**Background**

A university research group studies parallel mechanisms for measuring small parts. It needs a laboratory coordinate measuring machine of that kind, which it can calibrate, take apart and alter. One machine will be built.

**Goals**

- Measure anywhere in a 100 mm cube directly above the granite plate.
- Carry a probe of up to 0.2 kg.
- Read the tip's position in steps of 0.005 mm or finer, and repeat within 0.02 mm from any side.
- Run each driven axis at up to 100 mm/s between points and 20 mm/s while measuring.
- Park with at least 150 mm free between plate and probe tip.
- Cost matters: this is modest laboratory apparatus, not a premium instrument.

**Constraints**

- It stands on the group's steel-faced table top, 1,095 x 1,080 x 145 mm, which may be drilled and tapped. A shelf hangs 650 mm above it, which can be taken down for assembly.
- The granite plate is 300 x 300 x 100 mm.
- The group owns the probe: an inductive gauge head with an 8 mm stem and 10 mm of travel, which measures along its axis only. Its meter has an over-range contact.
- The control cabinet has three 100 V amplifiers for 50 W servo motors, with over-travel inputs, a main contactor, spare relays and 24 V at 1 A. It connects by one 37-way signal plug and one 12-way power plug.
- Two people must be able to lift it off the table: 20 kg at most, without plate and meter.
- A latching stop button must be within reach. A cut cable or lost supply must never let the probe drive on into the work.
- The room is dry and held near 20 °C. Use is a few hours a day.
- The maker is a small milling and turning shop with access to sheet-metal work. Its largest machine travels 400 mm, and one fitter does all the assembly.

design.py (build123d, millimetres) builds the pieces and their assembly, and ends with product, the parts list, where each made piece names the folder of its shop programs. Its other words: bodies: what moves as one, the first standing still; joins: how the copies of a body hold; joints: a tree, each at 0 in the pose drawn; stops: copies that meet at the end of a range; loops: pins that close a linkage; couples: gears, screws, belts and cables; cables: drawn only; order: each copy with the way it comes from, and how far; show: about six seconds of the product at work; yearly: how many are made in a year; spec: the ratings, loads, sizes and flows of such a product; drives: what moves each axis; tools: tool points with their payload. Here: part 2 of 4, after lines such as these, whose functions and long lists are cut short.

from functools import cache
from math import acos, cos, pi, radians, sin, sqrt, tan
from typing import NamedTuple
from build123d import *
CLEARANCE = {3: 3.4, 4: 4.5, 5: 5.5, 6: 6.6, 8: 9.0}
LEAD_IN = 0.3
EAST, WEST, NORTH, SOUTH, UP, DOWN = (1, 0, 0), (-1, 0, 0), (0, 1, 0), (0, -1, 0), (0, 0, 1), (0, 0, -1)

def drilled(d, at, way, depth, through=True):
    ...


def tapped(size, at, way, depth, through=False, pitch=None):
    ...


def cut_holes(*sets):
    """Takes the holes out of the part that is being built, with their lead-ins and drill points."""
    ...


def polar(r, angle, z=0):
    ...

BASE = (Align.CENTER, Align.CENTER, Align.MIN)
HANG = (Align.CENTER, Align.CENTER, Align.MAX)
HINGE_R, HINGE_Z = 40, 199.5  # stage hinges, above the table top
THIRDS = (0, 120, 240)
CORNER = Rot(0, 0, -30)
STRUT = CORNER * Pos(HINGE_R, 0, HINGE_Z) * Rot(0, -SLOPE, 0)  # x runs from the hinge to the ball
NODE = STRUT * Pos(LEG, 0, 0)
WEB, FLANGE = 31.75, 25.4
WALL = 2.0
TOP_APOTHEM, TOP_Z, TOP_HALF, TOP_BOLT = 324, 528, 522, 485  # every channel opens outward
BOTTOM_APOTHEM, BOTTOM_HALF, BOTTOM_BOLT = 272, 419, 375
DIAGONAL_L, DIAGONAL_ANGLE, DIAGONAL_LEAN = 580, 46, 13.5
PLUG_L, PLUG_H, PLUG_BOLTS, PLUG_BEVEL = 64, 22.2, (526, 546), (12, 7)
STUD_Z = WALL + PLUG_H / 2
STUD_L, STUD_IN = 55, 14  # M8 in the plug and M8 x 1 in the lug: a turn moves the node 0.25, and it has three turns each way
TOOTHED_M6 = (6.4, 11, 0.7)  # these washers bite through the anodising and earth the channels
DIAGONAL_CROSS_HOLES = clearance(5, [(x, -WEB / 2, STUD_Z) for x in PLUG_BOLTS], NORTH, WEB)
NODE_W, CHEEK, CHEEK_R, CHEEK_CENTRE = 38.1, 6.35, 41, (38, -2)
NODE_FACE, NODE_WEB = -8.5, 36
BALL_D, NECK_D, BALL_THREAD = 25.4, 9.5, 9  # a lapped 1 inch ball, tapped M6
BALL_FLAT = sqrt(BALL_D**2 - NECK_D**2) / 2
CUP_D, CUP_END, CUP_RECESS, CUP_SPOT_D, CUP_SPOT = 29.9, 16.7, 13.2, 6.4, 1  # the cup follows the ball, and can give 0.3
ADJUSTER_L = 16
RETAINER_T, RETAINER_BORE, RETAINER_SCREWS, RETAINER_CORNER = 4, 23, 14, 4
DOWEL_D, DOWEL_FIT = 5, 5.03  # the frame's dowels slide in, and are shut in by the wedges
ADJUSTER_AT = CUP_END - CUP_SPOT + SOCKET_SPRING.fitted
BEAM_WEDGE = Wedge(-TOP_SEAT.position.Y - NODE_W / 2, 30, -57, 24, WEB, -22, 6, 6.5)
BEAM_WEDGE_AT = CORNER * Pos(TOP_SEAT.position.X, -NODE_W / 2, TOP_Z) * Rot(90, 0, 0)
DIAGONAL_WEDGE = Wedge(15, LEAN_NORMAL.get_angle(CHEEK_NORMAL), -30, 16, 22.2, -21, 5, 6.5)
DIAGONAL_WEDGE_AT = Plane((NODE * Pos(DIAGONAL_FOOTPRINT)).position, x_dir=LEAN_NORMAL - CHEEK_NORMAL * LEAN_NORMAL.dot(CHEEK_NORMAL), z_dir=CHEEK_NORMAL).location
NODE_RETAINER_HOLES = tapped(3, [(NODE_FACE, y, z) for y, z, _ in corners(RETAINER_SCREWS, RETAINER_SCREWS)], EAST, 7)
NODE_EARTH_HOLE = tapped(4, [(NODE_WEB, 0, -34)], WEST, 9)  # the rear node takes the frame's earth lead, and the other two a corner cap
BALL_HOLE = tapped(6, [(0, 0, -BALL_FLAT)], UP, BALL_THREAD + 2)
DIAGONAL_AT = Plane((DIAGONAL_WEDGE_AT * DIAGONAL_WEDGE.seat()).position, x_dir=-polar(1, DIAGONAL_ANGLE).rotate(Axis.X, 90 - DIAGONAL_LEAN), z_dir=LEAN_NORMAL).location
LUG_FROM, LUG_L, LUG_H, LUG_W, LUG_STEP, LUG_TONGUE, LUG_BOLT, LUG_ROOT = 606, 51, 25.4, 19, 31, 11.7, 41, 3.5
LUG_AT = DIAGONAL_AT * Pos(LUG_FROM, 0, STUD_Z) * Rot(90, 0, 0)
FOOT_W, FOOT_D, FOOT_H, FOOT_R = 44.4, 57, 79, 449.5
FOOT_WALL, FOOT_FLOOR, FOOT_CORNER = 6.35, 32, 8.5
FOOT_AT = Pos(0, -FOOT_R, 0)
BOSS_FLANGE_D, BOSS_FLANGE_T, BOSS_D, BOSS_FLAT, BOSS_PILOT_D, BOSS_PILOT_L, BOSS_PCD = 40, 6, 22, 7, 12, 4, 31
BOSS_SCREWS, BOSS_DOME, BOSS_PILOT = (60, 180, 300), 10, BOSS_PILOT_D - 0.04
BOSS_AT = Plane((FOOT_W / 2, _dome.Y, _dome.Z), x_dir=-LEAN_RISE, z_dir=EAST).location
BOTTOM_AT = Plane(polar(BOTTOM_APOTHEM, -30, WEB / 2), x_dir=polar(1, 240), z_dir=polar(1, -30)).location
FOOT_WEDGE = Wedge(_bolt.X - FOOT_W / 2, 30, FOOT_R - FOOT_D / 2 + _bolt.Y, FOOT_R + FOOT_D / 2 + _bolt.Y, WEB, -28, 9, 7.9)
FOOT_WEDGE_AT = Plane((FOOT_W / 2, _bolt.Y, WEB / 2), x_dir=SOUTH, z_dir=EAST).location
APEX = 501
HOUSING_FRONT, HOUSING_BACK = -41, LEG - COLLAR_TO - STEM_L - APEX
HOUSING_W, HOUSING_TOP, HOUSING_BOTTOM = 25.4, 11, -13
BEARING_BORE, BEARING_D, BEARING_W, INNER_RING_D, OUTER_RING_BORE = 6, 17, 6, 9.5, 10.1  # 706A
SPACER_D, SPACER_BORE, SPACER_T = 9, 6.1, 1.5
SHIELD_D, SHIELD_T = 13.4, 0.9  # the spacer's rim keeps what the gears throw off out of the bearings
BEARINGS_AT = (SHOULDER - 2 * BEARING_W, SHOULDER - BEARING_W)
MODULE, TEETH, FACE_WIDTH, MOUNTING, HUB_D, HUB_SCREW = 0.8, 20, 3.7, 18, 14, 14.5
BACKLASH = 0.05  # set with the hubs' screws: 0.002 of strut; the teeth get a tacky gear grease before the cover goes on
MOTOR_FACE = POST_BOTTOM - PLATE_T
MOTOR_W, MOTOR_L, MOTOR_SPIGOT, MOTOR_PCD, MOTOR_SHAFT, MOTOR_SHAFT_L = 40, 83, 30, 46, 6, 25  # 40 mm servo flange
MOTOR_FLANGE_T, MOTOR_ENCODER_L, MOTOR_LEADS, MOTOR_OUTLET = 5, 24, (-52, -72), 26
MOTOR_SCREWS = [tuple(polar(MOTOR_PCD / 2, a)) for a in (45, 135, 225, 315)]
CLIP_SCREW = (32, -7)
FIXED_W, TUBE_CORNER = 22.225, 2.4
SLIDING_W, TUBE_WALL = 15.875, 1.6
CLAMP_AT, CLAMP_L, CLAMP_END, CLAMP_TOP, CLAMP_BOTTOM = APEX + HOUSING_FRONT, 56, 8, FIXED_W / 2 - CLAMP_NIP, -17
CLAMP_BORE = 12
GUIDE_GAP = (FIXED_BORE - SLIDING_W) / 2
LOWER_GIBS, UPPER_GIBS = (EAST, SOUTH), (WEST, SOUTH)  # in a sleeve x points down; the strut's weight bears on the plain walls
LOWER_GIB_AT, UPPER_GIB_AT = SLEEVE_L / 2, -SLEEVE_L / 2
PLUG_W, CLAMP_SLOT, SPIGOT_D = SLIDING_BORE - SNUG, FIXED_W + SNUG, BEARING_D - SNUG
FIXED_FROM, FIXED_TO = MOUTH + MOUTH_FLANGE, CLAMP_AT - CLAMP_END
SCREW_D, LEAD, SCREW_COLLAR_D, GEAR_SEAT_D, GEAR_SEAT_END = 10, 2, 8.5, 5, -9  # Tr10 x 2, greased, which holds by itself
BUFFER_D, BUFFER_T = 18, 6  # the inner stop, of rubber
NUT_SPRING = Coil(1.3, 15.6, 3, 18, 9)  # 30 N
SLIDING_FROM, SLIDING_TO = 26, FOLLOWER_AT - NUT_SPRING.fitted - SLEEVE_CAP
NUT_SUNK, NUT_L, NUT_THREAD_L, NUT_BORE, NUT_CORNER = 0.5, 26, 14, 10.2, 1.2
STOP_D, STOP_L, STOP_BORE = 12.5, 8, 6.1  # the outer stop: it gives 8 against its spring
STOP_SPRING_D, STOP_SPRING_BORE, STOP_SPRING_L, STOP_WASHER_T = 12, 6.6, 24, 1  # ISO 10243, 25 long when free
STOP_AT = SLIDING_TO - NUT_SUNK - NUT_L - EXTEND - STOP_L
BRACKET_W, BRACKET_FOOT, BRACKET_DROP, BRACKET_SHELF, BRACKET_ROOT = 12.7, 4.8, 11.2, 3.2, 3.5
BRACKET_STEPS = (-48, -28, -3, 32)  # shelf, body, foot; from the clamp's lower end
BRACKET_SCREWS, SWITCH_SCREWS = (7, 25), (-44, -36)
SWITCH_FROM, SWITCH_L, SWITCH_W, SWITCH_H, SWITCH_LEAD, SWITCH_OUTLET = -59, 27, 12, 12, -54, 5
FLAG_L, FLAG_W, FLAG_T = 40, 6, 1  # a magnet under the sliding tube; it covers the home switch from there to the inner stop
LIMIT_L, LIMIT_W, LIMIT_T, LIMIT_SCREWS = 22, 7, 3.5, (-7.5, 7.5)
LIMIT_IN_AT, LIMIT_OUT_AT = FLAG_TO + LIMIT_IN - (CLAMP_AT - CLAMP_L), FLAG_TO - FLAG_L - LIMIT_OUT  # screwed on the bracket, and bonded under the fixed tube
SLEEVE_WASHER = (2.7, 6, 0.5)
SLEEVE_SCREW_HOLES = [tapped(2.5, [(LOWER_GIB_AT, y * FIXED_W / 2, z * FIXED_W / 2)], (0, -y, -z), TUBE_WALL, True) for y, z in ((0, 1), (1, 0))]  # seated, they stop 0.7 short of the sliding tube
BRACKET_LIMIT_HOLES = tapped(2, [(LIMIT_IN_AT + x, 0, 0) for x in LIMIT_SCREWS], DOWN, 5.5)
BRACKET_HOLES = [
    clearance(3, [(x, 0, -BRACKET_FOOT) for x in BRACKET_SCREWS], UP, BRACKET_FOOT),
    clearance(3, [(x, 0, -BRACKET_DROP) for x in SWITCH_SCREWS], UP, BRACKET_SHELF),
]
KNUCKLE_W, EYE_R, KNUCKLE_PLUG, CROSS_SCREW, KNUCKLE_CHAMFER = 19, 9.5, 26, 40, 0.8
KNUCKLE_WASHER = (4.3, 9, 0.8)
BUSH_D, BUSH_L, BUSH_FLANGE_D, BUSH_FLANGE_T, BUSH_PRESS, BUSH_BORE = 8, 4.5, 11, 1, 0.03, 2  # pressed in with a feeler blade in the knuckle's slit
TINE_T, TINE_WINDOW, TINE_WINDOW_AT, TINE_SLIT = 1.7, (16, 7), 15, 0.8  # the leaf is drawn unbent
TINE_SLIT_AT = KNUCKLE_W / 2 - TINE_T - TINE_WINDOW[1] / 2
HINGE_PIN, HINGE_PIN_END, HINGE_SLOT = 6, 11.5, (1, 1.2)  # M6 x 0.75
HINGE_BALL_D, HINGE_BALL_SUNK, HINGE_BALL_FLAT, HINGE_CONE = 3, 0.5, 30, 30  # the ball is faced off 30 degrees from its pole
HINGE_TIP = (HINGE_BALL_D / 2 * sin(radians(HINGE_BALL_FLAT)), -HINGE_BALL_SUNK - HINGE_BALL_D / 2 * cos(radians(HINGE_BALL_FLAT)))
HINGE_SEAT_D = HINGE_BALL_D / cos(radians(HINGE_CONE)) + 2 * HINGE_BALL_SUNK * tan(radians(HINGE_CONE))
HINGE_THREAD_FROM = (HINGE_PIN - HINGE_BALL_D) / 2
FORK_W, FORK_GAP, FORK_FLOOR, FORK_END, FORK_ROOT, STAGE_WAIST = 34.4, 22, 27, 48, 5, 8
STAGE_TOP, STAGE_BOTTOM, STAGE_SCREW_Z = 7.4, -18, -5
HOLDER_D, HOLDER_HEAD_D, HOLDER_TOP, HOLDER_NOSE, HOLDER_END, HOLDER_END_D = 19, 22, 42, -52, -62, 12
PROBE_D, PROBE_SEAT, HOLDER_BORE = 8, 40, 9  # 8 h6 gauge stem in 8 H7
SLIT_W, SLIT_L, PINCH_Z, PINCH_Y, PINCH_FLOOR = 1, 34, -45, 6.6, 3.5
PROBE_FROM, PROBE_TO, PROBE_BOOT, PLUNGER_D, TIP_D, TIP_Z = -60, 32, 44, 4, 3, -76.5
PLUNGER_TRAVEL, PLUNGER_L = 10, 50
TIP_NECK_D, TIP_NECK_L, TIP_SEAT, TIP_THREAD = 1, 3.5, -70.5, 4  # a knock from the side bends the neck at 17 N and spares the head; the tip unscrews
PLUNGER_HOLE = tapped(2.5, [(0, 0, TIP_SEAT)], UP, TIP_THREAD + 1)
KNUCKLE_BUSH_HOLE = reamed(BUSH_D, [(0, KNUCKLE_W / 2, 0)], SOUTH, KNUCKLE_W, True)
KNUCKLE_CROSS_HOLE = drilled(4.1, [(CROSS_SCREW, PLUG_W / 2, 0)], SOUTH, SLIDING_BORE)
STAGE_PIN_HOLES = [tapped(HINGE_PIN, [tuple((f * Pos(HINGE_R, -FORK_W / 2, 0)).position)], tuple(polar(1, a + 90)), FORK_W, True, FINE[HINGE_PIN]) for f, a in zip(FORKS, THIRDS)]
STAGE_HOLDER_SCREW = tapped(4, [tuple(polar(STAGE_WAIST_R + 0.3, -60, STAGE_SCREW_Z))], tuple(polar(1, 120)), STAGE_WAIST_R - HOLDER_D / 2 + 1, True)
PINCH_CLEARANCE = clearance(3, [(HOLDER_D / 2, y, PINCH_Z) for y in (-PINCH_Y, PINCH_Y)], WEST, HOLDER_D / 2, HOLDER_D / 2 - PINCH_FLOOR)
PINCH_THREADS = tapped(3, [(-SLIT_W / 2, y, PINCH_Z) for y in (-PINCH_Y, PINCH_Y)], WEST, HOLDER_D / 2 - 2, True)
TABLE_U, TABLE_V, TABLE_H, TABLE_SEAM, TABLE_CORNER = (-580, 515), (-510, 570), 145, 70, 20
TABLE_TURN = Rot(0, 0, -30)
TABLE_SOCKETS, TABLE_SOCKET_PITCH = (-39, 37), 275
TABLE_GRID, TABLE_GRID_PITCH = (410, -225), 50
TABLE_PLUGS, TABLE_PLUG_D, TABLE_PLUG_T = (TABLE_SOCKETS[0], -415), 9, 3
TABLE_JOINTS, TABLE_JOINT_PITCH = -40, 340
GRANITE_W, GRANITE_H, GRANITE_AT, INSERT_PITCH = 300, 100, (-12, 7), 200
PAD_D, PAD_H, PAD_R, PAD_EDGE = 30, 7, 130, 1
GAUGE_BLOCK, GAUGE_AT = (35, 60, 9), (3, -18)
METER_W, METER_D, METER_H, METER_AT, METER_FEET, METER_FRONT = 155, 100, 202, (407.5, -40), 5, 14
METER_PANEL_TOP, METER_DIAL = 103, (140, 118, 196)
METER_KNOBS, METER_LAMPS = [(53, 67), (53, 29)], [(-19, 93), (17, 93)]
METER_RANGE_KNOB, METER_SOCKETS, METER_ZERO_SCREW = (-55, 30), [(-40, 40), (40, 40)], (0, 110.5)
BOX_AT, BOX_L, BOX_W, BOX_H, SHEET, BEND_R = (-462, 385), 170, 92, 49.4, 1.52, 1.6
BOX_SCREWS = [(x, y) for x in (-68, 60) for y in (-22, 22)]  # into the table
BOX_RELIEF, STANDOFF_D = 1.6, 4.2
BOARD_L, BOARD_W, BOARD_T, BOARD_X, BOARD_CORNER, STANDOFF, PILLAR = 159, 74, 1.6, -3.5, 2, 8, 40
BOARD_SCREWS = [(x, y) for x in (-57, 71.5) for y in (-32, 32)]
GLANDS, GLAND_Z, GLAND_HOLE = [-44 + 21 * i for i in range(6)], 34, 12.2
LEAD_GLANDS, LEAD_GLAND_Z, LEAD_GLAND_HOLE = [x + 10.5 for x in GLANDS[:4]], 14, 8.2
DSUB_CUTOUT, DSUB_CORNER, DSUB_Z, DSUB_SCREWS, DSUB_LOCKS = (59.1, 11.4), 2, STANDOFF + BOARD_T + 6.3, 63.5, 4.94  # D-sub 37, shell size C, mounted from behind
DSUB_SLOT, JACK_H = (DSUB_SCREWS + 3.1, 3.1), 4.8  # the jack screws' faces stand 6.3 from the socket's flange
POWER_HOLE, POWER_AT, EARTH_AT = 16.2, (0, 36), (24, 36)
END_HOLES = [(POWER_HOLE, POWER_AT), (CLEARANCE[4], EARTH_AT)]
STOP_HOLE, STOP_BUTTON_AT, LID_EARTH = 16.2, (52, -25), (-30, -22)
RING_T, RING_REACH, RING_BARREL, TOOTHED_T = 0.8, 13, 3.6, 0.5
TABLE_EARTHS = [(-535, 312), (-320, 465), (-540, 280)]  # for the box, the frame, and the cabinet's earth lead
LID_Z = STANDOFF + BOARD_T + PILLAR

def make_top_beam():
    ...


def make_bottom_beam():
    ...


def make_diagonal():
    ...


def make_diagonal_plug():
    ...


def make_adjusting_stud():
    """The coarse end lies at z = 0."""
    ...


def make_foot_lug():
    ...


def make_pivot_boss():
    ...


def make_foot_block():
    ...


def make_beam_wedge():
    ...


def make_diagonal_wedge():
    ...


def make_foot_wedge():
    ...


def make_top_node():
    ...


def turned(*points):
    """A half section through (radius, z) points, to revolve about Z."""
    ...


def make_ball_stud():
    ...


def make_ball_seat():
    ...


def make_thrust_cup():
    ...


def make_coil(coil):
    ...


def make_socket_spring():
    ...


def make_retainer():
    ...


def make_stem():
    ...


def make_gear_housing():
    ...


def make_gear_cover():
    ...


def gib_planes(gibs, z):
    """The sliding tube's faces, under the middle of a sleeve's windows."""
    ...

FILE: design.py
@cache
def make_nut_spring():
    return make_coil(NUT_SPRING)


def make_ring(bore, outside, width, edge=0.0):
    with BuildPart() as ring:
        Cylinder(outside / 2, width, align=BASE)
        if edge:
            chamfer(ring.edges().filter_by(GeomType.CIRCLE), edge)
        Hole(bore / 2)
    return ring.part


@cache
def make_stop_collar():
    return make_ring(STOP_BORE, STOP_D, STOP_L, LEAD_IN)


@cache
def make_bearing_spacer():
    with BuildPart() as spacer:
        Cylinder(SPACER_D / 2, SPACER_T, align=BASE)
        with Locations((0, 0, SPACER_T)):
            Cylinder(SHIELD_D / 2, SHIELD_T, align=HANG)
        Hole(SPACER_BORE / 2)
    return spacer.part


@cache
def make_switch_bracket():
    shelf, body, foot, end = BRACKET_STEPS
    with BuildPart() as bracket:
        with BuildSketch(Plane.XZ) as side:
            Polygon((shelf, -BRACKET_DROP), (foot, -BRACKET_DROP), (foot, -BRACKET_FOOT), (end, -BRACKET_FOOT), (end, 0), (body, 0), (body, BRACKET_SHELF - BRACKET_DROP), (shelf, BRACKET_SHELF - BRACKET_DROP), align=None)
            fillet([side.vertices().sort_by_distance(root)[0] for root in ((foot, -BRACKET_FOOT, 0), (body, BRACKET_SHELF - BRACKET_DROP, 0))], BRACKET_ROOT)
        extrude(amount=BRACKET_W / 2, both=True)
        cut_holes(*BRACKET_HOLES, BRACKET_LIMIT_HOLES)
    return bracket.part


# ================================================================ stage
@cache
def make_knuckle():
    with BuildPart() as knuckle:
        with BuildSketch(Plane.XZ):
            Circle(EYE_R)
            Rectangle(SLIDING_FROM, 2 * EYE_R, align=(Align.MIN, Align.CENTER))
        extrude(amount=KNUCKLE_W / 2, both=True)
        with BuildSketch(Plane.YZ.offset(SLIDING_FROM)):
            RectangleRounded(PLUG_W, PLUG_W, NUT_CORNER)
        extrude(amount=KNUCKLE_PLUG)
        chamfer(knuckle.faces().sort_by(Axis.X)[-1].edges(), KNUCKLE_CHAMFER)
        cut_holes(KNUCKLE_BUSH_HOLE, KNUCKLE_CROSS_HOLE)
        with BuildSketch():
            with Locations((TINE_WINDOW_AT, TINE_SLIT_AT)):
                SlotOverall(*TINE_WINDOW)
                Rectangle(TINE_WINDOW_AT + EYE_R, TINE_SLIT, align=(Align.MAX, Align.CENTER))
        extrude(amount=EYE_R, both=True, mode=Mode.SUBTRACT)
    return knuckle.part


def on_cone(d):
    """The (radius, z) at which the hinge's cone is so wide; z from the mouth of its seat."""
    return d / 2, (d - HINGE_SEAT_D) / 2 / tan(radians(HINGE_CONE))


@cache
def make_hinge_bush():
    with BuildPart() as bush:
        Cylinder((BUSH_D + BUSH_PRESS) / 2, BUSH_L, align=HANG)
        chamfer(bush.edges().sort_by(Axis.Z)[0], LEAD_IN)
        Cylinder(BUSH_FLANGE_D / 2, BUSH_FLANGE_T, align=BASE)
        Hole(BUSH_BORE / 2)
        revolve(Pos(0, 0, BUSH_FLANGE_T) * turned((0, 0), on_cone(0), on_cone(HINGE_SEAT_D)), Axis.Z, mode=Mode.SUBTRACT)
    return bush.part


@cache
def make_hinge_pin():
    with BuildPart() as pin:
        r = HINGE_BALL_D / 2
        with BuildSketch(Plane.XZ):
            with BuildLine():
                shank = Polyline((r, -HINGE_BALL_SUNK), (r, 0), (HINGE_PIN / 2, HINGE_THREAD_FROM), (HINGE_PIN / 2, HINGE_PIN_END), (0, HINGE_PIN_END), (0, HINGE_TIP[1]), HINGE_TIP)
                RadiusArc(shank @ 0, shank @ 1, r)
            make_face()
        revolve(axis=Axis.Z)
        chamfer(pin.faces().sort_by(Axis.Z)[-1].edges(), 0.5)
        with Locations((0, 0, HINGE_PIN_END)):
            Box(HINGE_SLOT[0], HINGE_PIN, HINGE_SLOT[1], align=HANG, mode=Mode.SUBTRACT)
    return pin.part


def fork_side():
    """A fork seen along its pin: round about the pin, and sloping back at 45 degrees below it."""
    nose = Vector(HINGE_R, 0) + polar(STAGE_TOP, -45)
    heel = nose + polar(1, -135) * 2 * (STAGE_TOP - STAGE_BOTTOM)
    with BuildSketch(mode=Mode.PRIVATE) as side:
        with BuildLine():
            Polyline(nose, heel, (0, heel.Y), (0, STAGE_TOP), (HINGE_R, STAGE_TOP))
            RadiusArc((HINGE_R, STAGE_TOP), nose, STAGE_TOP)
        make_face()
    return side.sketch


def stage_plan():
    with BuildSketch(Plane.XY.offset(STAGE_BOTTOM)) as plan:
        with PolarLocations(0, 3):
            Rectangle(FORK_END, FORK_W, align=(Align.MIN, Align.CENTER))
        fillet(plan.vertices().sort_by_distance((0, 0, 0))[:3], STAGE_WAIST)
        with PolarLocations(FORK_FLOOR, 3):
            RectangleRounded(FORK_END, FORK_GAP, FORK_ROOT, align=(Align.MIN, Align.CENTER), mode=Mode.SUBTRACT)
        Circle(HOLDER_D / 2, mode=Mode.SUBTRACT)
    return plan.sketch


@cache
def make_stage():
    with BuildPart() as stage:
        extrude(stage_plan(), STAGE_TOP - STAGE_BOTTOM, dir=UP)
        chamfer(stage.faces().sort_by(Axis.Z)[-1].inner_wires()[0].edges(), 0.5)
        with BuildPart(mode=Mode.PRIVATE) as waste:
            with BuildSketch(Plane.XZ):
                with Locations((FORK_FLOOR, STAGE_TOP + 1)):
                    Rectangle(FORK_END, FORK_END, align=(Align.MIN, Align.MAX))
                add(fork_side(), mode=Mode.SUBTRACT)
            extrude(amount=FORK_W / 2 + 0.5, both=True)
        with PolarLocations(0, 3):
            add(waste.part, mode=Mode.SUBTRACT)
        cut_holes(*STAGE_PIN_HOLES, STAGE_HOLDER_SCREW)
    return stage.part


HOLDER_SHANK = HOLDER_D - 0.03


@cache
def make_probe_holder():
    with BuildPart() as holder:
        revolve(
            turned(
                (PROBE_D / 2, HOLDER_END), (HOLDER_END_D / 2, HOLDER_END), (HOLDER_SHANK / 2, HOLDER_NOSE), (HOLDER_SHANK / 2, STAGE_TOP),
                (HOLDER_HEAD_D / 2, STAGE_TOP), (HOLDER_HEAD_D / 2, HOLDER_TOP - 1), (HOLDER_HEAD_D / 2 - 1, HOLDER_TOP), (PROBE_D / 2, HOLDER_TOP),
            ),
            Axis.Z,
        )
        cut_holes(drilled(HOLDER_BORE, [(0, 0, HOLDER_TOP)], DOWN, HOLDER_TOP - HOLDER_END - PROBE_SEAT, False))
        with Locations((0, 0, HOLDER_END)):
            Box(SLIT_W, HOLDER_D, SLIT_L, align=BASE, mode=Mode.SUBTRACT)
        cut_holes(PINCH_CLEARANCE, PINCH_THREADS)
    return holder.part


@cache
def make_plate_pad():
    with BuildPart() as pad:
        Cylinder(PAD_D / 2, PAD_H, align=BASE)
        chamfer(pad.edges().filter_by(GeomType.CIRCLE), PAD_EDGE)
    return pad.part


# ================================================================ junction box
BEND = BEND_R + SHEET
BOX_BACK = Plane((0, BOX_W / 2, 0), x_dir=WEST, z_dir=NORTH)
BOX_END = Plane((-BOX_L / 2, 0, 0), x_dir=SOUTH, z_dir=WEST)


def tray_section(width):
    with BuildSketch() as section:
        with BuildSketch(mode=Mode.PRIVATE) as outside:
            RectangleRounded(width, 2 * BOX_H, BEND, align=(Align.CENTER, Align.MIN))
        add(outside.sketch)
        offset(amount=-SHEET, mode=Mode.SUBTRACT)
        split(bisect_by=Plane.XZ.offset(-BOX_H))
    return section.sketch


@cache
def make_box_tray():
    with BuildPart() as tray:
        extrude(Plane.YZ * tray_section(BOX_W), BOX_L / 2 - BEND - BOX_RELIEF, both=True)
        extrude(Plane.XZ * tray_section(BOX_L), BOX_W / 2 - BEND - BOX_RELIEF, both=True)
        with BuildSketch(BOX_BACK):
            with Locations(*[(-x, GLAND_Z) for x in GLANDS]):
                Circle(GLAND_HOLE / 2)
            with Locations(*[(-x, LEAD_GLAND_Z) for x in LEAD_GLANDS]):
                Circle(LEAD_GLAND_HOLE / 2)
        extrude(amount=-SHEET, mode=Mode.SUBTRACT)
        with BuildSketch(BOX_END):
            with Locations((0, DSUB_Z)):
                RectangleRounded(*DSUB_CUTOUT, DSUB_CORNER)
                SlotOverall(*DSUB_SLOT)
            for d, at in END_HOLES:
                with Locations(at):
                    Circle(d / 2)
        extrude(amount=-SHEET, mode=Mode.SUBTRACT)
        with Locations(*BOARD_SCREWS):
            Cylinder(STANDOFF_D / 2, SHEET, align=BASE, mode=Mode.SUBTRACT)
        with Locations(*BOX_SCREWS):
            Cylinder(CLEARANCE[4] / 2, SHEET, align=BASE, mode=Mode.SUBTRACT)
    return tray.part


@cache
def make_box_lid():
    with BuildPart() as lid:
        with BuildSketch():
            RectangleRounded(BOX_L, BOX_W, BEND)
            with Locations(*BOARD_SCREWS):
                Circle(CLEARANCE[3] / 2, mode=Mode.SUBTRACT)
            with Locations(LID_EARTH):
                Circle(CLEARANCE[4] / 2, mode=Mode.SUBTRACT)
            with Locations(STOP_BUTTON_AT):
                Circle(STOP_HOLE / 2, mode=Mode.SUBTRACT)
        extrude(amount=SHEET)
    return lid.part


@cache
def make_junction_board():
    with BuildPart() as board:
        with BuildSketch():
            with Locations((BOARD_X, 0)):
                RectangleRounded(BOARD_L, BOARD_W, BOARD_CORNER)
            with Locations(*BOARD_SCREWS, *[(BOARD_X - BOARD_L / 2 + DSUB_LOCKS, side * DSUB_SCREWS / 2) for side in (1, -1)]):
                Circle(1.6, mode=Mode.SUBTRACT)
        extrude(amount=BOARD_T)
    return board.part


# ================================================================ bought units
@cache
def make_ball():
    with BuildPart() as ball:
        Sphere(BALL_D / 2)
        split(bisect_by=Plane.XY.offset(-BALL_FLAT))
        cut_holes(BALL_HOLE)
    return ball.part


@cache
def make_servo_motor():
    body = MOTOR_L - MOTOR_ENCODER_L
    with BuildPart() as motor:
        with BuildSketch():
            RectangleRounded(MOTOR_W, MOTOR_W, 3)
            with Locations(*MOTOR_SCREWS):
                Circle(CLEARANCE[4] / 2, mode=Mode.SUBTRACT)
        extrude(amount=-MOTOR_FLANGE_T)
        for top, length, inset in ((-MOTOR_FLANGE_T, body - MOTOR_FLANGE_T, 0), (-body, 1, 2), (-body - 1, MOTOR_ENCODER_L - 1, 1)):
            with BuildSketch(Plane.XY.offset(top)) as section:
                Rectangle(MOTOR_W - inset, MOTOR_W - inset)
                chamfer(section.vertices(), 13 - inset)
            extrude(amount=-length)
        chamfer(motor.faces().sort_by(Axis.Z)[0].edges(), 1.5)
        Cylinder(MOTOR_SPIGOT / 2 - 0.01, 2.5, align=BASE)
        with Locations(*[Plane((0, 0, z), z_dir=WEST) for z in MOTOR_LEADS]):
            Cylinder(4.5, MOTOR_OUTLET, align=BASE)
        with Locations((0, 0, 2.5)):
            Cylinder(MOTOR_SHAFT / 2 + 0.05, MOTOR_L - 10, align=HANG, mode=Mode.SUBTRACT)
        with Locations((0, 0, -12)):
            Cylinder(8.5, 36, align=HANG, mode=Mode.SUBTRACT)
    return motor.part


@cache
def make_servo_rotor():
    with BuildPart() as rotor:
        with Locations((0, 0, MOTOR_SHAFT_L)):
            Cylinder(MOTOR_SHAFT / 2, MOTOR_SHAFT_L + MOTOR_L - 13, align=HANG)
            chamfer(rotor.edges().sort_by(Axis.Z)[-1], 0.5)
            with Locations((MOTOR_SHAFT - 0.5, 0, 0)):
                Box(MOTOR_SHAFT, MOTOR_SHAFT, 15, align=HANG, mode=Mode.SUBTRACT)
        with Locations((0, 0, -12.05)):
            Cylinder(8.2, 35.9, align=HANG)
    return rotor.part


@cache
def make_mitre_gear(bore, phase):
    """The cone's apex is the origin, the hub lies toward -z; at phase 0 a tooth gap faces +x."""
    pitch_r, half = MODULE * TEETH / 2, 2**-0.5
    cone = pitch_r / half
    toe = 1 - FACE_WIDTH / cone
    heel = lambda h: (pitch_r + h * half, h * half - pitch_r)
    tip, rim = heel(MODULE), heel(-1.6 * MODULE)
    gap = lambda r: pi / (2 * TEETH / half) + BACKLASH / 4 / cone - (tan(radians(20)) - radians(20)) + tan(a := acos(min(1, cone * cos(radians(20)) / r))) - a
    flank = [(r * cos(gap(r)), r * sin(gap(r))) for r in (cone - 1.25 * MODULE, cone, cone + 1.2 * MODULE)]
    with BuildPart() as gear:
        revolve(turned((bore / 2, -MOUNTING), (HUB_D / 2, -MOUNTING), (HUB_D / 2, rim[1] - 1), rim, tip, (tip[0] * toe, tip[1] * toe), (rim[0] * toe, rim[1] * toe), (bore / 2, rim[1] * toe)), Axis.Z)
        with BuildPart(mode=Mode.PRIVATE) as space:
            for size in (1.05, toe - 0.05):
                with BuildSketch(Plane((0, 0, -2 * pitch_r * size), x_dir=(1, 0, 1), z_dir=(-1, 0, 1))):
                    with BuildLine():
                        sides = [ThreePointArc(*[(x * size, side * y * size) for x, y in flank]) for side in (1, -1)]
                        for end in (0, 1):
                            Line(sides[0] @ end, sides[1] @ end)
                    make_face()
            loft(ruled=True)
        with PolarLocations(0, TEETH, phase * 360 / TEETH):
            add(space.part, mode=Mode.SUBTRACT)
        with Locations(Plane((0, 0, -HUB_SCREW), z_dir=EAST)):
            Cylinder(1.5, HUB_D, align=BASE, mode=Mode.SUBTRACT)
    return gear.part


SCREW_TIP, SCREW_END = STOP_AT - STOP_SPRING_L - APEX, STOP_AT + STOP_L - APEX


@cache
def make_lead_screw():
    journal, run_out, lock = BEARINGS_AT[0], BEARINGS_AT[0] - 2.5, -MOUNTING
    with BuildPart() as screw:
        revolve(
            turned(
                (0, SCREW_TIP), (BEARING_BORE / 2, SCREW_TIP), (BEARING_BORE / 2, SCREW_END), (SCREW_D / 2 - 1, SCREW_END), (SCREW_D / 2, SCREW_END + 1),
                (SCREW_D / 2, run_out - 0.75), (SCREW_COLLAR_D / 2, run_out), (SCREW_COLLAR_D / 2, journal), (BEARING_BORE / 2, journal), (BEARING_BORE / 2, lock),
                (GEAR_SEAT_D / 2, lock), (GEAR_SEAT_D / 2, GEAR_SEAT_END - 0.4), (GEAR_SEAT_D / 2 - 0.4, GEAR_SEAT_END), (0, GEAR_SEAT_END),
            ),
            Axis.Z,
        )
        with Locations((GEAR_SEAT_D - 0.5, 0, GEAR_SEAT_END)):
            Box(GEAR_SEAT_D, GEAR_SEAT_D, 8, align=HANG, mode=Mode.SUBTRACT)
        cut_holes(tapped(3, [(0, 0, SCREW_TIP)], UP, 9))
    return screw.part


@cache
def make_home_switch():
    with BuildPart() as switch:
        with Locations((SWITCH_FROM, 0, 0)):
            Box(SWITCH_L, SWITCH_W, SWITCH_H, align=(Align.MIN, Align.CENTER, Align.MIN))
        chamfer(switch.faces().sort_by(Axis.Z)[-1].edges(), 1)
        with Locations((SWITCH_LEAD, 0, 0)):
            Cylinder(SWITCH_OUTLET / 2, SWITCH_OUTLET, align=HANG)
        cut_holes(tapped(3, [(x, 0, 0) for x in SWITCH_SCREWS], UP, 6.5))
    return switch.part


@cache
def make_limit_switch():
    with BuildPart() as switch:
        Box(LIMIT_L, LIMIT_W, LIMIT_T, align=BASE)
        chamfer(switch.edges().filter_by(Axis.Z), 0.8)
        cut_holes(drilled(2.2, [(x, 0, 0) for x in LIMIT_SCREWS], UP, LIMIT_T))
    return switch.part


@cache
def make_home_magnet():
    with BuildPart() as magnet:
        Box(FLAG_L, FLAG_W, FLAG_T, align=(Align.MAX, Align.CENTER, Align.MAX))
    return magnet.part


CABLE_D, LEAD_D, LIMIT_LEAD_D, CLIP_REACH = 5.5, 3, 1.4, 8
LEAD_CLIP_W, LEAD_CLIP_Z, LEAD_CLIP_AT = 13, 2.7, (105, 240)  # holds the probe's lead behind the plate
SPLICE_D, SPLICE_L, SPLICE_INLETS = 8, 14, [(x, SWITCH_OUTLET + 2) for x in (-1.2, 1.2)]  # a strut's three switches leave it on one lead


@cache
def make_lead_splice():
    """Shrunk over the home switch's outlet, and potted. The limit switches' leads enter at its side, and the five-core lead leaves below."""
    with BuildPart() as splice:
        revolve(turned((0, 0), (SPLICE_D / 2, 0), (SPLICE_D / 2, 5 - SPLICE_L), (LEAD_D / 2 + 0.8, -SPLICE_L), (0, -SPLICE_L)), Axis.Z)
        Cylinder(SWITCH_OUTLET / 2 + 0.05, SWITCH_OUTLET, align=HANG, mode=Mode.SUBTRACT)
        Hole(LEAD_D / 2)
        with Locations(*[Plane((x, 0, -down), z_dir=NORTH) for x, down in SPLICE_INLETS]):
            Cylinder(LIMIT_LEAD_D / 2, SPLICE_D, align=BASE, mode=Mode.SUBTRACT)
    return splice.part


@cache
def make_cable_clip():
    with BuildPart() as clip:
        with BuildSketch(Plane.YZ):
            with Locations((CLIP_REACH, CABLE_D / 2 + 1.2)):
                Circle(CABLE_D / 2 + 1.2)
            with Locations((-4, 0)):
                Rectangle(CLIP_REACH + 4, 2, align=(Align.MIN, Align.MIN))
            with Locations((CLIP_REACH, CABLE_D / 2 + 1.2)):
                Circle(CABLE_D / 2 + 0.1, mode=Mode.SUBTRACT)
        extrude(amount=4, both=True)
        Hole(CLEARANCE[3] / 2)
    return clip.part


PLUNGER_COLLAR = PROBE_FROM + 8


@cache
def make_gauge_head():
    with BuildPart() as head:
        revolve(turned((0, PROBE_TO), (PROBE_D / 2, PROBE_TO), (PROBE_D / 2, PROBE_FROM + 1), (PROBE_D / 2 - 1, PROBE_FROM), (0, PROBE_FROM)), Axis.Z)
        with Locations((0, 0, PROBE_FROM)):
            Cylinder(PLUNGER_D / 2 + 0.02, PLUNGER_L + PLUNGER_TRAVEL, align=BASE, mode=Mode.SUBTRACT)
        with Locations((0, 0, PLUNGER_COLLAR)):
            Cylinder(3, 2 + PLUNGER_TRAVEL, align=BASE, mode=Mode.SUBTRACT)
    return head.part


@cache
def make_gauge_boot():
    with BuildPart() as boot:
        with Locations((0, 0, PROBE_TO)):
            Cone(PROBE_D / 2 - 0.5, LEAD_D / 2 + 1, PROBE_BOOT - PROBE_TO, align=BASE)
            Hole(LEAD_D / 2)
    return boot.part


@cache
def make_gauge_plunger():
    with BuildPart() as plunger:
        with Locations((0, 0, TIP_SEAT)):
            Cylinder(PLUNGER_D / 2, PLUNGER_L, align=BASE)
        with Locations((0, 0, PLUNGER_COLLAR)):
            Cylinder(2.8, 2, align=BASE)
        cut_holes(PLUNGER_HOLE)
    return plunger.part


@cache
def make_contact_tip():
    neck, root, body, shank = TIP_NECK_D / 2, TIP_Z + TIP_NECK_L, PLUNGER_D / 2, PLUNGER_HOLE.d / 2
    with BuildPart() as tip:
        revolve(turned((0, TIP_Z), (neck, TIP_Z), (neck, root), (body, root + 1), (body, TIP_SEAT), (shank, TIP_SEAT), (shank, TIP_SEAT + TIP_THREAD), (0, TIP_SEAT + TIP_THREAD)), Axis.Z)
        with Locations((0, 0, TIP_Z)):
            Sphere(TIP_D / 2)
    return tip.part


@cache
def make_lead_clip():
    """Stuck to the table; the lead runs along x."""
    with BuildPart() as clip:
        Box(LEAD_CLIP_W, LEAD_CLIP_W, 1, align=BASE)
        with BuildSketch(Plane.YZ):
            with Locations((0, LEAD_CLIP_Z)):
                Circle(LEAD_CLIP_Z)
                Rectangle(2 * LEAD_CLIP_Z, LEAD_CLIP_Z, align=(Align.CENTER, Align.MAX))
                Circle(LEAD_D / 2, mode=Mode.SUBTRACT)
        extrude(amount=LEAD_CLIP_W / 4, both=True)
    return clip.part


TABLE_FOOT_HOLES = tapped(8, [tuple((TABLE_TURN.inverse() * Rot(0, 0, a) * FOOT_AT).position) for a in THIRDS], DOWN, 22)
TABLE_M4_HOLES = tapped(4, [(u, v, 0) for u, v in (*TABLE_EARTHS, *[(BOX_AT[0] + x, BOX_AT[1] + y) for x, y in BOX_SCREWS])], DOWN, 10)

@cache
def make_table_top():
    size = (TABLE_U[1] - TABLE_U[0], TABLE_V[1] - TABLE_V[0])
    with BuildPart() as table:
        for top, depth, inset in ((0, TABLE_SEAM - 1, 0), (1 - TABLE_SEAM, 2, 3), (-1 - TABLE_SEAM, TABLE_H - TABLE_SEAM - 1, 0)):
            with BuildSketch(Plane.XY.offset(top)):
                with Locations((sum(TABLE_U) / 2, sum(TABLE_V) / 2)):
                    RectangleRounded(size[0] - inset, size[1] - inset, TABLE_CORNER)
            extrude(amount=-depth)
        chamfer(table.faces().sort_by(Axis.Z)[-1].edges(), 3)
        with Locations(TABLE_SOCKETS), GridLocations(TABLE_SOCKET_PITCH, TABLE_SOCKET_PITCH, 4, 4):
            CounterBoreHole(8, 16, 8, 30)
        with Locations(TABLE_GRID), GridLocations(TABLE_GRID_PITCH, TABLE_GRID_PITCH, 4, 4):
            Hole(3, 12)
        with Locations(TABLE_PLUGS), GridLocations(TABLE_SOCKET_PITCH, 0, 4, 1):
            Hole(TABLE_PLUG_D / 2, TABLE_PLUG_T)
        with Locations((TABLE_JOINTS, TABLE_V[0], 0)), GridLocations(TABLE_JOINT_PITCH, 0, 3, 1):
            Box(2, 3, TABLE_SEAM, align=HANG, mode=Mode.SUBTRACT)
        cut_holes(TABLE_FOOT_HOLES, TABLE_M4_HOLES)
    return table.part


@cache
def make_granite_plate():
    with BuildPart() as plate:
        Box(GRANITE_W, GRANITE_W, GRANITE_H, align=HANG)
        chamfer(plate.edges(), 3)
        with GridLocations(INSERT_PITCH, INSERT_PITCH, 2, 2):
            Hole(6.05, 20)
    return plate.part


@cache
def make_gauge_block():
    with BuildPart() as block:
        Box(*GAUGE_BLOCK, align=BASE)
        chamfer(block.edges(), 0.3)
    return block.part


METER_FACE = Plane.XZ  # the meter's front, looking toward -y


@cache
def make_meter_case():
    with BuildPart() as case:
        with BuildSketch(METER_FACE.offset(-METER_FRONT)):
            with Locations((0, METER_FEET)):
                RectangleRounded(METER_W, METER_H - METER_FEET, 3, align=(Align.CENTER, Align.MIN))
        extrude(amount=METER_FRONT - METER_D)
        with Locations(*[(x, y, 0) for x in (-60, 60) for y in (METER_FRONT + 9, METER_D - 9)]):
            Cylinder(8, METER_FEET, align=BASE)
        with BuildSketch(METER_FACE.offset(-METER_D)):
            with Locations(*METER_SOCKETS):
                Circle(7)
        extrude(amount=-14)
    return case.part


@cache
def make_meter_bezel():
    width, bottom, top = METER_DIAL
    with BuildPart() as bezel:
        with BuildSketch(METER_FACE):
            with Locations((0, METER_FEET)):
                RectangleRounded(METER_W, METER_H - METER_FEET, 3, align=(Align.CENTER, Align.MIN))
        extrude(amount=-METER_FRONT)
        with BuildSketch(METER_FACE):
            with Locations((0, bottom)):
                Rectangle(width, top - bottom, align=(Align.CENTER, Align.MIN))
        extrude(amount=-5, mode=Mode.SUBTRACT)
        with BuildSketch(METER_FACE.offset(-2)):
            with Locations((0, bottom)):
                Rectangle(0.8, 62, align=(Align.CENTER, Align.MIN))  # the needle
        extrude(amount=-0.8)
        with BuildSketch(METER_FACE):
            with Locations(METER_ZERO_SCREW):
                Circle(3.5)
                Rectangle(7, 1, mode=Mode.SUBTRACT)
        extrude(amount=1.5)
    return bezel.part


@cache
def make_meter_dial():
    width, bottom, top = METER_DIAL
    with BuildPart() as dial:
        with BuildSketch(METER_FACE.offset(-4)):
            with Locations((0, bottom)):
                Rectangle(width, top - bottom, align=(Align.CENTER, Align.MIN))
        extrude(amount=-1)
        with BuildSketch(METER_FACE.offset(-4)):
            with Locations((0, bottom - 14)):
                with PolarLocations(75, 31, 50, 80, endpoint=True):
                    Rectangle(4, 0.6, align=(Align.MIN, Align.CENTER))
                with PolarLocations(75, 7, 50, 80, endpoint=True):
                    Rectangle(8, 0.6, align=(Align.MIN, Align.CENTER))
        extrude(amount=-0.3, mode=Mode.SUBTRACT)
    return dial.part


@cache
def make_meter_panel():
    with BuildPart() as panel:
        with BuildSketch(METER_FACE):
            with Locations((0, METER_FEET + 1)):
                RectangleRounded(METER_W - 2, METER_PANEL_TOP - METER_FEET - 1, 2, align=(Align.CENTER, Align.MIN))
        extrude(amount=1.5)
        with BuildSketch(METER_FACE.offset(1.5)):
            with Locations(*METER_KNOBS), PolarLocations(8, 9, 30, 120, endpoint=True):
                Rectangle(3, 0.8, align=(Align.MIN, Align.CENTER))
        extrude(amount=-0.3, mode=Mode.SUBTRACT)
    return panel.part


@cache
def make_knob(d, height):
    with BuildPart() as knob:
        Cone(d / 2, d / 2 - 0.8, height, align=BASE)
        fillet(knob.edges().sort_by(Axis.Z)[-1], 1)
    return knob.part


def make_stepped(*steps):
    """A round fitting from (diameter, z from, z to) steps; a negative diameter is a bore."""
    with BuildPart() as fitting:
        for d, start, end in steps:
            with Locations((0, 0, start)):
                Cylinder(abs(d) / 2, end - start, align=BASE, mode=Mode.ADD if d > 0 else Mode.SUBTRACT)
    return fitting.part


@cache
def make_stop_mushroom():
    with BuildPart() as mushroom:
        with Locations((0, 0, 10)):
            Cylinder(14.5, 10, align=BASE)
        fillet(mushroom.edges().sort_by(Axis.Z)[-1], 5)
        with Locations((0, 0, 6)):
            Cylinder(7, 4, align=BASE)
    return mushroom.part


@cache
def make_gland(d, flats, thread_length, height, cable_d):
    cap = 0.56 * flats
    with BuildPart() as gland:
        with BuildSketch():
            RegularPolygon(flats / 2, 6, major_radius=False)
        extrude(amount=3.5)
        revolve(turned((0, -thread_length), (d / 2, -thread_length), (d / 2, 5.5), (cap, 5.5), (cap, height - d / 2), (d / 2, height), (0, height)), Axis.Z)
        Hole(cable_d / 2 + 0.25)
    return gland.part


@cache
def make_ring_terminal():
    with BuildPart() as terminal:
        with BuildSketch():
            Circle(4)
            Rectangle(RING_REACH / 2 + 1, 3, align=(Align.MIN, Align.CENTER))
            Circle(4.3 / 2, mode=Mode.SUBTRACT)
        extrude(amount=RING_T)
        with Locations(Plane((RING_REACH / 2, 0, RING_BARREL / 2 + 0.1), z_dir=EAST)):
            Cylinder(RING_BARREL / 2, RING_REACH / 2, align=BASE)
    return terminal.part


@cache
def make_pillar(flats, height, depth):
    with BuildPart() as pillar:
        with BuildSketch():
            RegularPolygon(flats / 2, 6, major_radius=False)
        extrude(amount=height)
        Cylinder(1.5, 6, align=HANG)
        cut_holes(tapped(3, [(0, 0, height)], DOWN, depth))
    return pillar.part


DSUB_NUTS = tapped(3, [(side * DSUB_SCREWS / 2, 0, -SHEET) for side in (1, -1)], DOWN, 6)


@cache
def make_signal_socket():
    """Drawn from the outside of the wall that it looks through."""
    edge, board = BOX_L / 2 + BOARD_X - BOARD_L / 2, STANDOFF + BOARD_T - DSUB_Z
    with BuildPart() as socket:
        with Locations((0, 0, -SHEET)):
            Box(69.4, -2 * board, 10.8, align=HANG)
        with BuildSketch(Plane.XY.offset(-SHEET)) as shell:
            Trapezoid(55.2, 7.9, 80, rotation=180)
            fillet(shell.vertices(), 2.6)
            for count, y in ((19, 1.42), (18, -1.42)):
                with Locations((0, y)), GridLocations(2.77, 0, count, 1):
                    Circle(0.55, mode=Mode.SUBTRACT)
        extrude(amount=6.2)
        with Locations(*[Plane((x, board, -edge - DSUB_LOCKS), z_dir=SOUTH) for x, _, _ in DSUB_NUTS.at]):
            Cylinder(1.55, BOARD_T + 1.5, align=BASE)
        cut_holes(DSUB_NUTS)
    return socket.part


INLINE_L, INLINE_H, INLINE_W, INLINE_FROM = 44, 10, (11, 14), 385  # mated in-line plugs on a rear beam: power and encoder
INLINE_OUT = ((FLANGE - INLINE_W[1]) / 2, (FLANGE + INLINE_W[0]) / 2)
TIE_W, TIE_T = 3.6, 1
LANES, LYING = (8, 17), WALL + CABLE_D / 2 + 0.4 - WEB / 2  # where the two cables lie in a rear beam
CHANNEL_CLIPS = (-330, 150)


@cache
def make_inline_plug(width):
    with BuildPart() as plug:
        Box(INLINE_L, width, INLINE_H, align=BASE)
        chamfer(plug.edges().filter_by(Axis.Z), 0.8)
        with Locations((-INLINE_L / 4, 0, INLINE_H)):
            Box(INLINE_L / 3, 4, 2, align=BASE)  # the latch
    return plug.part


@cache
def make_channel_clip():
    """Stuck to the inside of a web; y runs from there toward the open side, z up from the cables."""
    reach, over, wall = LANES[1] - WALL + CABLE_D / 2 + 0.5, CABLE_D / 2 + 0.5, 1.5
    with BuildPart() as clip:
        with Locations((0, 0, -CABLE_D / 2)):
            Box(19, wall, 19, align=(Align.CENTER, Align.MIN, Align.MIN))
            Box(10, reach + wall, CABLE_D / 2 + over + wall, align=(Align.CENTER, Align.MIN, Align.MIN))
        with Locations((0, wall, over)):
            Box(10, reach - wall, 2 * over, align=(Align.CENTER, Align.MIN, Align.MAX), mode=Mode.SUBTRACT)
    return clip.part


@cache
def make_cable_tie():
    """Drawn tight round a top beam and the plugs on it, seen along the beam."""
    width, height = sum(INLINE_W), INLINE_H
    with BuildPart() as tie:
        with BuildSketch(Plane.YZ):
            with BuildSketch(mode=Mode.PRIVATE) as inside:
                Polygon(*[(side * y, z) for side in (1, -1) for y, z in ((FLANGE / 2, -WEB), (FLANGE / 2, 0), (width / 2, height))[::side]], align=None)
            offset(inside.sketch, TIE_T)
            add(inside.sketch, mode=Mode.SUBTRACT)
            with Locations((0, -WEB - TIE_T)):
                Rectangle(5, 3.5, align=(Align.CENTER, Align.MAX))
        extrude(amount=TIE_W / 2, both=True)
    return tie.part


GUARD_L, GUARD_DEPTH, GUARD_WALL = 22, 5, 0.8  # on the sawn end round which a power cable turns


@cache
def make_edge_guard():
    with BuildPart() as guard:
        with Locations((GUARD_WALL, 0, 0)):
            Box(GUARD_DEPTH + GUARD_WALL, GUARD_L, WALL + 2 * GUARD_WALL, align=(Align.MAX, Align.CENTER, Align.CENTER))
        Box(GUARD_DEPTH, GUARD_L, WALL, align=(Align.MAX, Align.CENTER, Align.CENTER), mode=Mode.SUBTRACT)
    return guard.part


# ================================================================ standard parts
CAP_HEAD = {2: (3.8, 1.5), 2.5: (4.5, 2), 3: (5.5, 2.5), 4: (7, 3), 5: (8.5, 4), 6: (10, 5), 8: (13, 6)}  # ISO 4762: head, key
SET_KEY = {3: 1.5, 4: 2, 8: 4}  # ISO 4026
NUT = {4: (7, 3.2), 5: (8, 4.7)}  # ISO 4032: flats, height
THIN_NUT = {6: (10, 3.2), 8: (13, 4), 12: (18, 6)}  # ISO 4035


def hexagon(flats, z=0):
    with BuildSketch(Plane.XY.offset(z)) as sketch:
        RegularPolygon(flats / 2, 6, major_radius=False)
    return sketch.sketch


@cache
def make_cap_screw(d, length):
    head, key = CAP_HEAD[d]
    end = min(0.12 * d, 0.6)
    with BuildPart() as screw:
        revolve(turned((0, -length), (d / 2 - end, -length), (d / 2, end - length), (d / 2, 0), (head / 2, 0), (head / 2, 0.9 * d), (0.45 * head, d), (0, d)), Axis.Z)
        extrude(hexagon(key, d), -0.55 * d, mode=Mode.SUBTRACT)
    return screw.part


@cache
def make_set_screw(d, length):
    end = min(0.12 * d, 0.6)
    with BuildPart() as screw:
        revolve(turned((0, -length), (d / 2 - end, -length), (d / 2, end - length), (d / 2, 0), (0, 0)), Axis.Z)
        extrude(hexagon(SET_KEY[d]), -min(0.39 * length, d), mode=Mode.SUBTRACT)
    return screw.part


@cache
def make_nut(d, flats, height):
    with BuildPart() as nut:
        extrude(hexagon(flats), height)
        edge = 0.06 * flats
        revolve(turned((d / 2, 0), (flats / 2, 0), (0.58 * flats, edge), (0.58 * flats, height - edge), (flats / 2, height), (d / 2, height)), Axis.Z, mode=Mode.INTERSECT)
    return nut.part


@cache
def make_pin(d, length, edge):
    with BuildPart() as pin:
        Cylinder(d / 2, length, align=BASE)
        chamfer(pin.edges().filter_by(GeomType.CIRCLE), edge)
    return pin.part


@cache
def make_hex_bolt(d, length, flats, height):
    with BuildPart() as bolt:
        add(make_nut(d, flats, height))
        with Locations((0, 0, height)):
            Cylinder(d / 2, length + height, align=HANG)
        chamfer(bolt.edges().sort_by(Axis.Z)[0], 0.6)
    return bolt.part


@cache
def make_button_screw(d, length, head, height, key):
    with BuildPart() as screw:
        Cylinder(d / 2, length, align=HANG)
        chamfer(screw.edges().sort_by(Axis.Z)[0], 0.12 * d)
        revolve(turned((0, 0), (head / 2, 0), (head / 2, 0.15 * height), (0.46 * head, 0.4 * height), (0.2 * head, height), (0, height)), Axis.Z)
        extrude(hexagon(key, height), -0.7 * height, mode=Mode.SUBTRACT)
    return screw.part


# ================================================================ places
DECK = Pos(0, 0, TABLE_H)
SIDES = [DECK * Rot(0, 0, a) for a in THIRDS]
TABLE = DECK * TABLE_TURN
GRANITE = TABLE * Pos(*GRANITE_AT, PAD_H + GRANITE_H)
METER = TABLE * Pos(*METER_AT, 0)
BOX = TABLE * Pos(*BOX_AT, 0)
BOX_STUD, LID_STUD = BOX * BOX_END.location * Pos(*EARTH_AT, -SHEET) * Rot(180, 0, 0), BOX * Pos(*LID_EARTH, LID_Z) * Rot(180, 0, 0)
BONDS = [*[TABLE * Pos(at) for at in TABLE_EARTHS], SIDES[1] * NODE * Pos(NODE_EARTH_HOLE.at[0]) * Rot(0, 90, 0)]
SECOND_RING = TOOTHED_T + RING_T + NUT[4][1]  # the incoming earth has a nut of its own
EARTH_TERMINALS = [
    BOX_STUD * Pos(0, 0, TOOTHED_T) * Rot(0, 0, 140),
    BOX_STUD * Pos(0, 0, SECOND_RING) * Rot(0, 0, 10),
    LID_STUD * Pos(0, 0, TOOTHED_T) * Rot(0, 0, 180),
    BOX * BOX_END.location * Pos(EARTH_AT) * Rot(0, 0, -10),
    *[bond * Pos(0, 0, TOOTHED_T) * Rot(0, 0, turn) for bond, turn in zip(BONDS, (150, 90, 180, 0))],
]
STAGE = DECK * CORNER * Pos(0, 0, HINGE_Z)
HOLDER = STAGE * Rot(0, 0, -60)
GEARS = STRUT * Pos(APEX, 0, 0)
CLAMP = STRUT * Pos(CLAMP_AT, 0, 0)
BRACKET = CLAMP * Pos(-CLAMP_L, 0, CLAMP_BOTTOM)
SPLICE = BRACKET * Pos(SWITCH_LEAD, 0, BRACKET_SHELF - BRACKET_DROP)
LEAD_CLIP = TABLE * Pos(LEAD_CLIP_AT)
MOTOR = GEARS * Pos(0, 0, MOTOR_FACE)
CLIP = GEARS * Pos(*CLIP_SCREW, HOUSING_TOP)
ALONG, BACK, OVER = Rot(0, 90, 0), Rot(0, -90, 0), Rot(180, 0, 0)  # z turned to +x, -x and -z
LEFT, RIGHT = Rot(-90, 0, 0), Rot(90, 0, 0)  # z turned to +y and -y
SCREW = GEARS * ALONG * Rot(0, 0, 180)  # z up the strut, x toward the cover
ROTOR = GEARS * Rot(0, 0, 90)  # x toward the slot above the motor plate
UPPER_SLEEVE, LOWER_SLEEVE = STRUT * Pos(SLIDING_TO, 0, 0) * ALONG, STRUT * Pos(FIXED_FROM, 0, 0) * ALONG
SPRUNG = [  # where each leaf's crown lies; z points to the face on which its gib slides
    *[UPPER_SLEEVE * plane.location for plane in gib_planes(UPPER_GIBS, UPPER_GIB_AT)],
    *[LOWER_SLEEVE * plane.offset(GUIDE_GAP).location * OVER for plane in gib_planes(LOWER_GIBS, LOWER_GIB_AT)],
]
LIMITS = [BRACKET * Pos(LIMIT_IN_AT, 0, 0), STRUT * Pos(LIMIT_OUT_AT, 0, -FIXED_W / 2) * Rot(0, 180, 0)]
PIVOTS = [STRUT * LEFT, STRUT * RIGHT]
TOP_BEAM_AT = Pos(0, -TOP_APOTHEM, TOP_Z)
CABLE_BEAMS = [SIDES[1] * TOP_BEAM_AT, SIDES[1] * TOP_BEAM_AT, SIDES[2] * TOP_BEAM_AT]  # the rear beam that takes each strut's cables
CABLE_ENDS = (-1, 1, 1)  # and the end of it at which the strut hangs
INLINE = [beam * Pos(end * (INLINE_FROM + INLINE_L / 2), 0, WEB / 2) for beam, end in zip(CABLE_BEAMS, CABLE_ENDS)]
GUARDS = [CABLE_BEAMS[i] * Pos(CABLE_ENDS[i] * TOP_HALF, GUARD_L / 2 - FLANGE, (WEB - WALL) / 2) * Rot(0, 0, 90 - 90 * CABLE_ENDS[i]) for i in (0, 2)]
WEDGES = [(BEAM_WEDGE, BEAM_WEDGE_AT), (DIAGONAL_WEDGE, DIAGONAL_WEDGE_AT)]
CAPPED = [SIDES[i] * NODE for i in (0, 2)]  # the nodes that overhang the table


def three(*places):
    return [side * place for side in SIDES for place in places]


def mirrored(place):
    """The place of a symmetric piece on the other hand of a foot."""
    plane = Plane(place)
    origin, x, z = (Vector(-v.X, v.Y, v.Z) for v in (plane.origin, plane.x_dir, plane.z_dir))
    return Plane(origin, x_dir=x, z_dir=z).location


def six(*places):
    return three(*places, *map(mirrored, places))


def heads(place, holes, lift=0):
    """Places of the screws that go into these holes, their heads `lift` before the mouth."""
    return [place * Plane(p, z_dir=-Vector(holes.way)).location * Pos(0, 0, lift) for p in holes.at]


if __name__ == "__main__":
    thin_m8 = make_nut(8, *THIN_NUT[8])
    inner_ring, outer_ring = make_ring(BEARING_BORE, INNER_RING_D, BEARING_W), make_ring(OUTER_RING_BORE, BEARING_D, BEARING_W, LEAD_IN)
    foot_washer, collar_washer, toothed_washer = make_ring(8.4, 16, 1.6), make_ring(3.2, STOP_SPRING_D, STOP_WASHER_T), make_ring(4.3, 8, TOOTHED_T)
    frame_washer, sleeve_washer, thin_m6 = make_ring(*TOOTHED_M6), make_ring(*SLEEVE_WASHER), make_nut(6, *THIN_NUT[6])
    stop_spring, buffer = make_ring(STOP_SPRING_BORE, STOP_SPRING_D, STOP_SPRING_L), make_ring(CLAMP_BORE, BUFFER_D, BUFFER_T)
    insert = make_stepped((12, -20, 0), (-6, -14, 0))
    standoff = make_ring(3, STANDOFF_D, STANDOFF)
    power_socket = make_stepped((20, 0, 2.5), (16, -SHEET - 12, 11), (-12, 4, 11))
    stop_switch = make_stepped((21, 0, 6), (16, -SHEET - 12, 0), (15, -SHEET - 26, -SHEET - 12))
    panel_nut = make_nut(16, 19, 3)
    stud_end = DIAGONAL_AT * Pos(DIAGONAL_L, 0, STUD_Z)
    diagonal_bolt, beam_bolt = DIAGONAL_AT * Pos(0, 0, WALL), Pos(TOP_BOLT, -TOP_APOTHEM - WALL, TOP_Z) * RIGHT
    sleeve_screws = [heads(STRUT * Pos(FIXED_FROM, 0, 0), holes)[0] for holes in SLEEVE_SCREW_HOLES]
    knuckle_washer, cross_screw = make_ring(*KNUCKLE_WASHER), [STRUT * Pos(CROSS_SCREW, 0, 0) * turn * Pos(0, 0, SLIDING_W / 2) for turn in (RIGHT, LEFT)]
    front = METER * METER_FACE.offset(1.5).location
    back_wall, end_wall = BOX * BOX_BACK.location, BOX * BOX_END.location
    lid = BOX * Pos(0, 0, LID_Z + SHEET)
    assembly = Compound(children=[
        TABLE * make_table_top(),  # Table top-1
        *[TABLE * Pos(*TABLE_PLUGS, -TABLE_PLUG_T) * p * make_pin(TABLE_PLUG_D, TABLE_PLUG_T, LEAD_IN) for p in GridLocations(TABLE_SOCKET_PITCH, 0, 4, 1)],  # Table plug
        *[p * make_foot_block() for p in three(FOOT_AT)],  # Foot block
        *[p * foot_washer for p in three(FOOT_AT * Pos(0, 0, FOOT_FLOOR))],  # Foot washer
        *[p * make_cap_screw(8, 50) for p in three(FOOT_AT * Pos(0, 0, FOOT_FLOOR + 1.6))],  # Foot bolt
        *[p * make_pin(DOWEL_D, 60, 0.5) for p in three(FOOT_WEDGE_AT * Pos(FOOT_WEDGE.dowel, 0, -FOOT_W / 2 - 30))],  # Foot dowel
        *[p * make_foot_wedge() for p in six(FOOT_WEDGE_AT)],  # Foot wedge
        *[p * make_cap_screw(6, 20) for p in six(FOOT_WEDGE_AT * Pos(FOOT_WEDGE.screw, 0, FOOT_WEDGE.floor))],  # Foot wedge screw
        *[p * make_bottom_beam() for p in three(BOTTOM_AT)],  # Bottom beam
        *[p * make_cap_screw(6, 16) for p in three(*[BOTTOM_AT * Pos(x, 0, WALL) for x in (BOTTOM_BOLT, -BOTTOM_BOLT)])],  # Bottom beam bolt
        *[p * make_pivot_boss() for p in six(BOSS_AT)],  # Pivot boss
        *[p * make_cap_screw(4, 12) for p in six(*[BOSS_AT * Pos(polar(BOSS_PCD / 2, a, BOSS_FLANGE_T)) for a in BOSS_SCREWS])],  # Boss screw
        *[p * make_foot_lug() for p in six(LUG_AT)],  # Foot lug
        *[p * make_hex_bolt(5, 20, 8, 3.5) for p in six(LUG_AT * Pos(LUG_BOLT, 0, LUG_H / 2 - LUG_TONGUE) * OVER)],  # Lug bolt
        *[p * make_adjusting_stud() for p in six(stud_end * Pos(-STUD_IN, 0, 0) * ALONG)],  # Adjusting stud
        *[p * thin_m8 for p in six(stud_end * ALONG)],  # Stud nut
        *[p * thin_m8 for p in six(LUG_AT * BACK)],  # Fine stud nut
        *[p * make_diagonal_plug() for p in six(stud_end)],  # Diagonal plug
        *[p * make_diagonal() for p in six(DIAGONAL_AT)],  # Diagonal
        *[p * make_cap_screw(5, 40) for p in six(*heads(DIAGONAL_AT, DIAGONAL_CROSS_HOLES))],  # Plug bolt
        *[p * make_nut(5, *NUT[5]) for p in six(*[DIAGONAL_AT * Pos(x, WEB / 2, STUD_Z) * LEFT for x in PLUG_BOLTS])],  # Plug nut
        *[p * frame_washer for p in six(diagonal_bolt)],  # Diagonal washer
        *[p * make_cap_screw(6, 16) for p in six(diagonal_bolt * Pos(0, 0, TOOTHED_M6[2]))],  # Diagonal bolt
        *[p * make_top_node() for p in three(NODE)],  # Top node
        *[p * make_pin(DOWEL_D, 50, 0.5) for p in three(*[at * Pos(w.dowel, 0, -NODE_W / 2 - 25) for w, at in WEDGES])],  # Node dowel
        *[p * make_beam_wedge() for p in six(BEAM_WEDGE_AT)],  # Beam wedge
        *[p * make_diagonal_wedge() for p in six(DIAGONAL_WEDGE_AT)],  # Diagonal wedge
        *[p * make_cap_screw(6, 20) for p in six(*[at * Pos(w.screw, 0, w.floor) for w, at in WEDGES])],  # Node wedge screw
        *[p * make_top_beam() for p in three(TOP_BEAM_AT * RIGHT)],  # Top beam
        *[p * frame_washer for p in six(beam_bolt)],  # Top beam washer
        *[p * make_cap_screw(6, 16) for p in six(beam_bolt * Pos(0, 0, TOOTHED_M6[2]))],  # Top beam bolt
        *[p * make_thrust_cup() for p in three(NODE * ALONG)],  # Thrust cup
        *[p * make_ball_seat() for p in three(NODE * BACK)],  # Ball seat
        *[p * make_retainer() for p in three(NODE * Pos(NODE_FACE, 0, 0) * BACK)],  # Retainer
        *[p * make_cap_screw(3, 10) for p in three(*heads(NODE, NODE_RETAINER_HOLES, RETAINER_T))],  # Retainer screw
        *[p * make_socket_spring() for p in three(NODE * Pos(CUP_END - CUP_SPOT, 0, 0) * ALONG)],  # Socket spring
        *[p * make_set_screw(8, ADJUSTER_L) for p in three(NODE * Pos(ADJUSTER_AT + ADJUSTER_L, 0, 0) * ALONG)],  # Socket adjuster
        *[p * thin_m8 for p in three(NODE * Pos(NODE_WEB, 0, 0) * ALONG)],  # Adjuster nut
        *[p * make_ball() for p in three(NODE * ALONG)],  # Ball
        *[p * make_ball_stud() for p in three(NODE * ALONG)],  # Ball stud
        *[p * make_stem() for p in three(GEARS * Pos(HOUSING_BACK, 0, 0) * ALONG)],  # Stem
        *[p * make_gear_housing() for p in three(GEARS)],  # Gear housing
        *[p * make_gear_cover() for p in three(GEARS * Pos(0, 0, HOUSING_TOP))],  # Gear cover
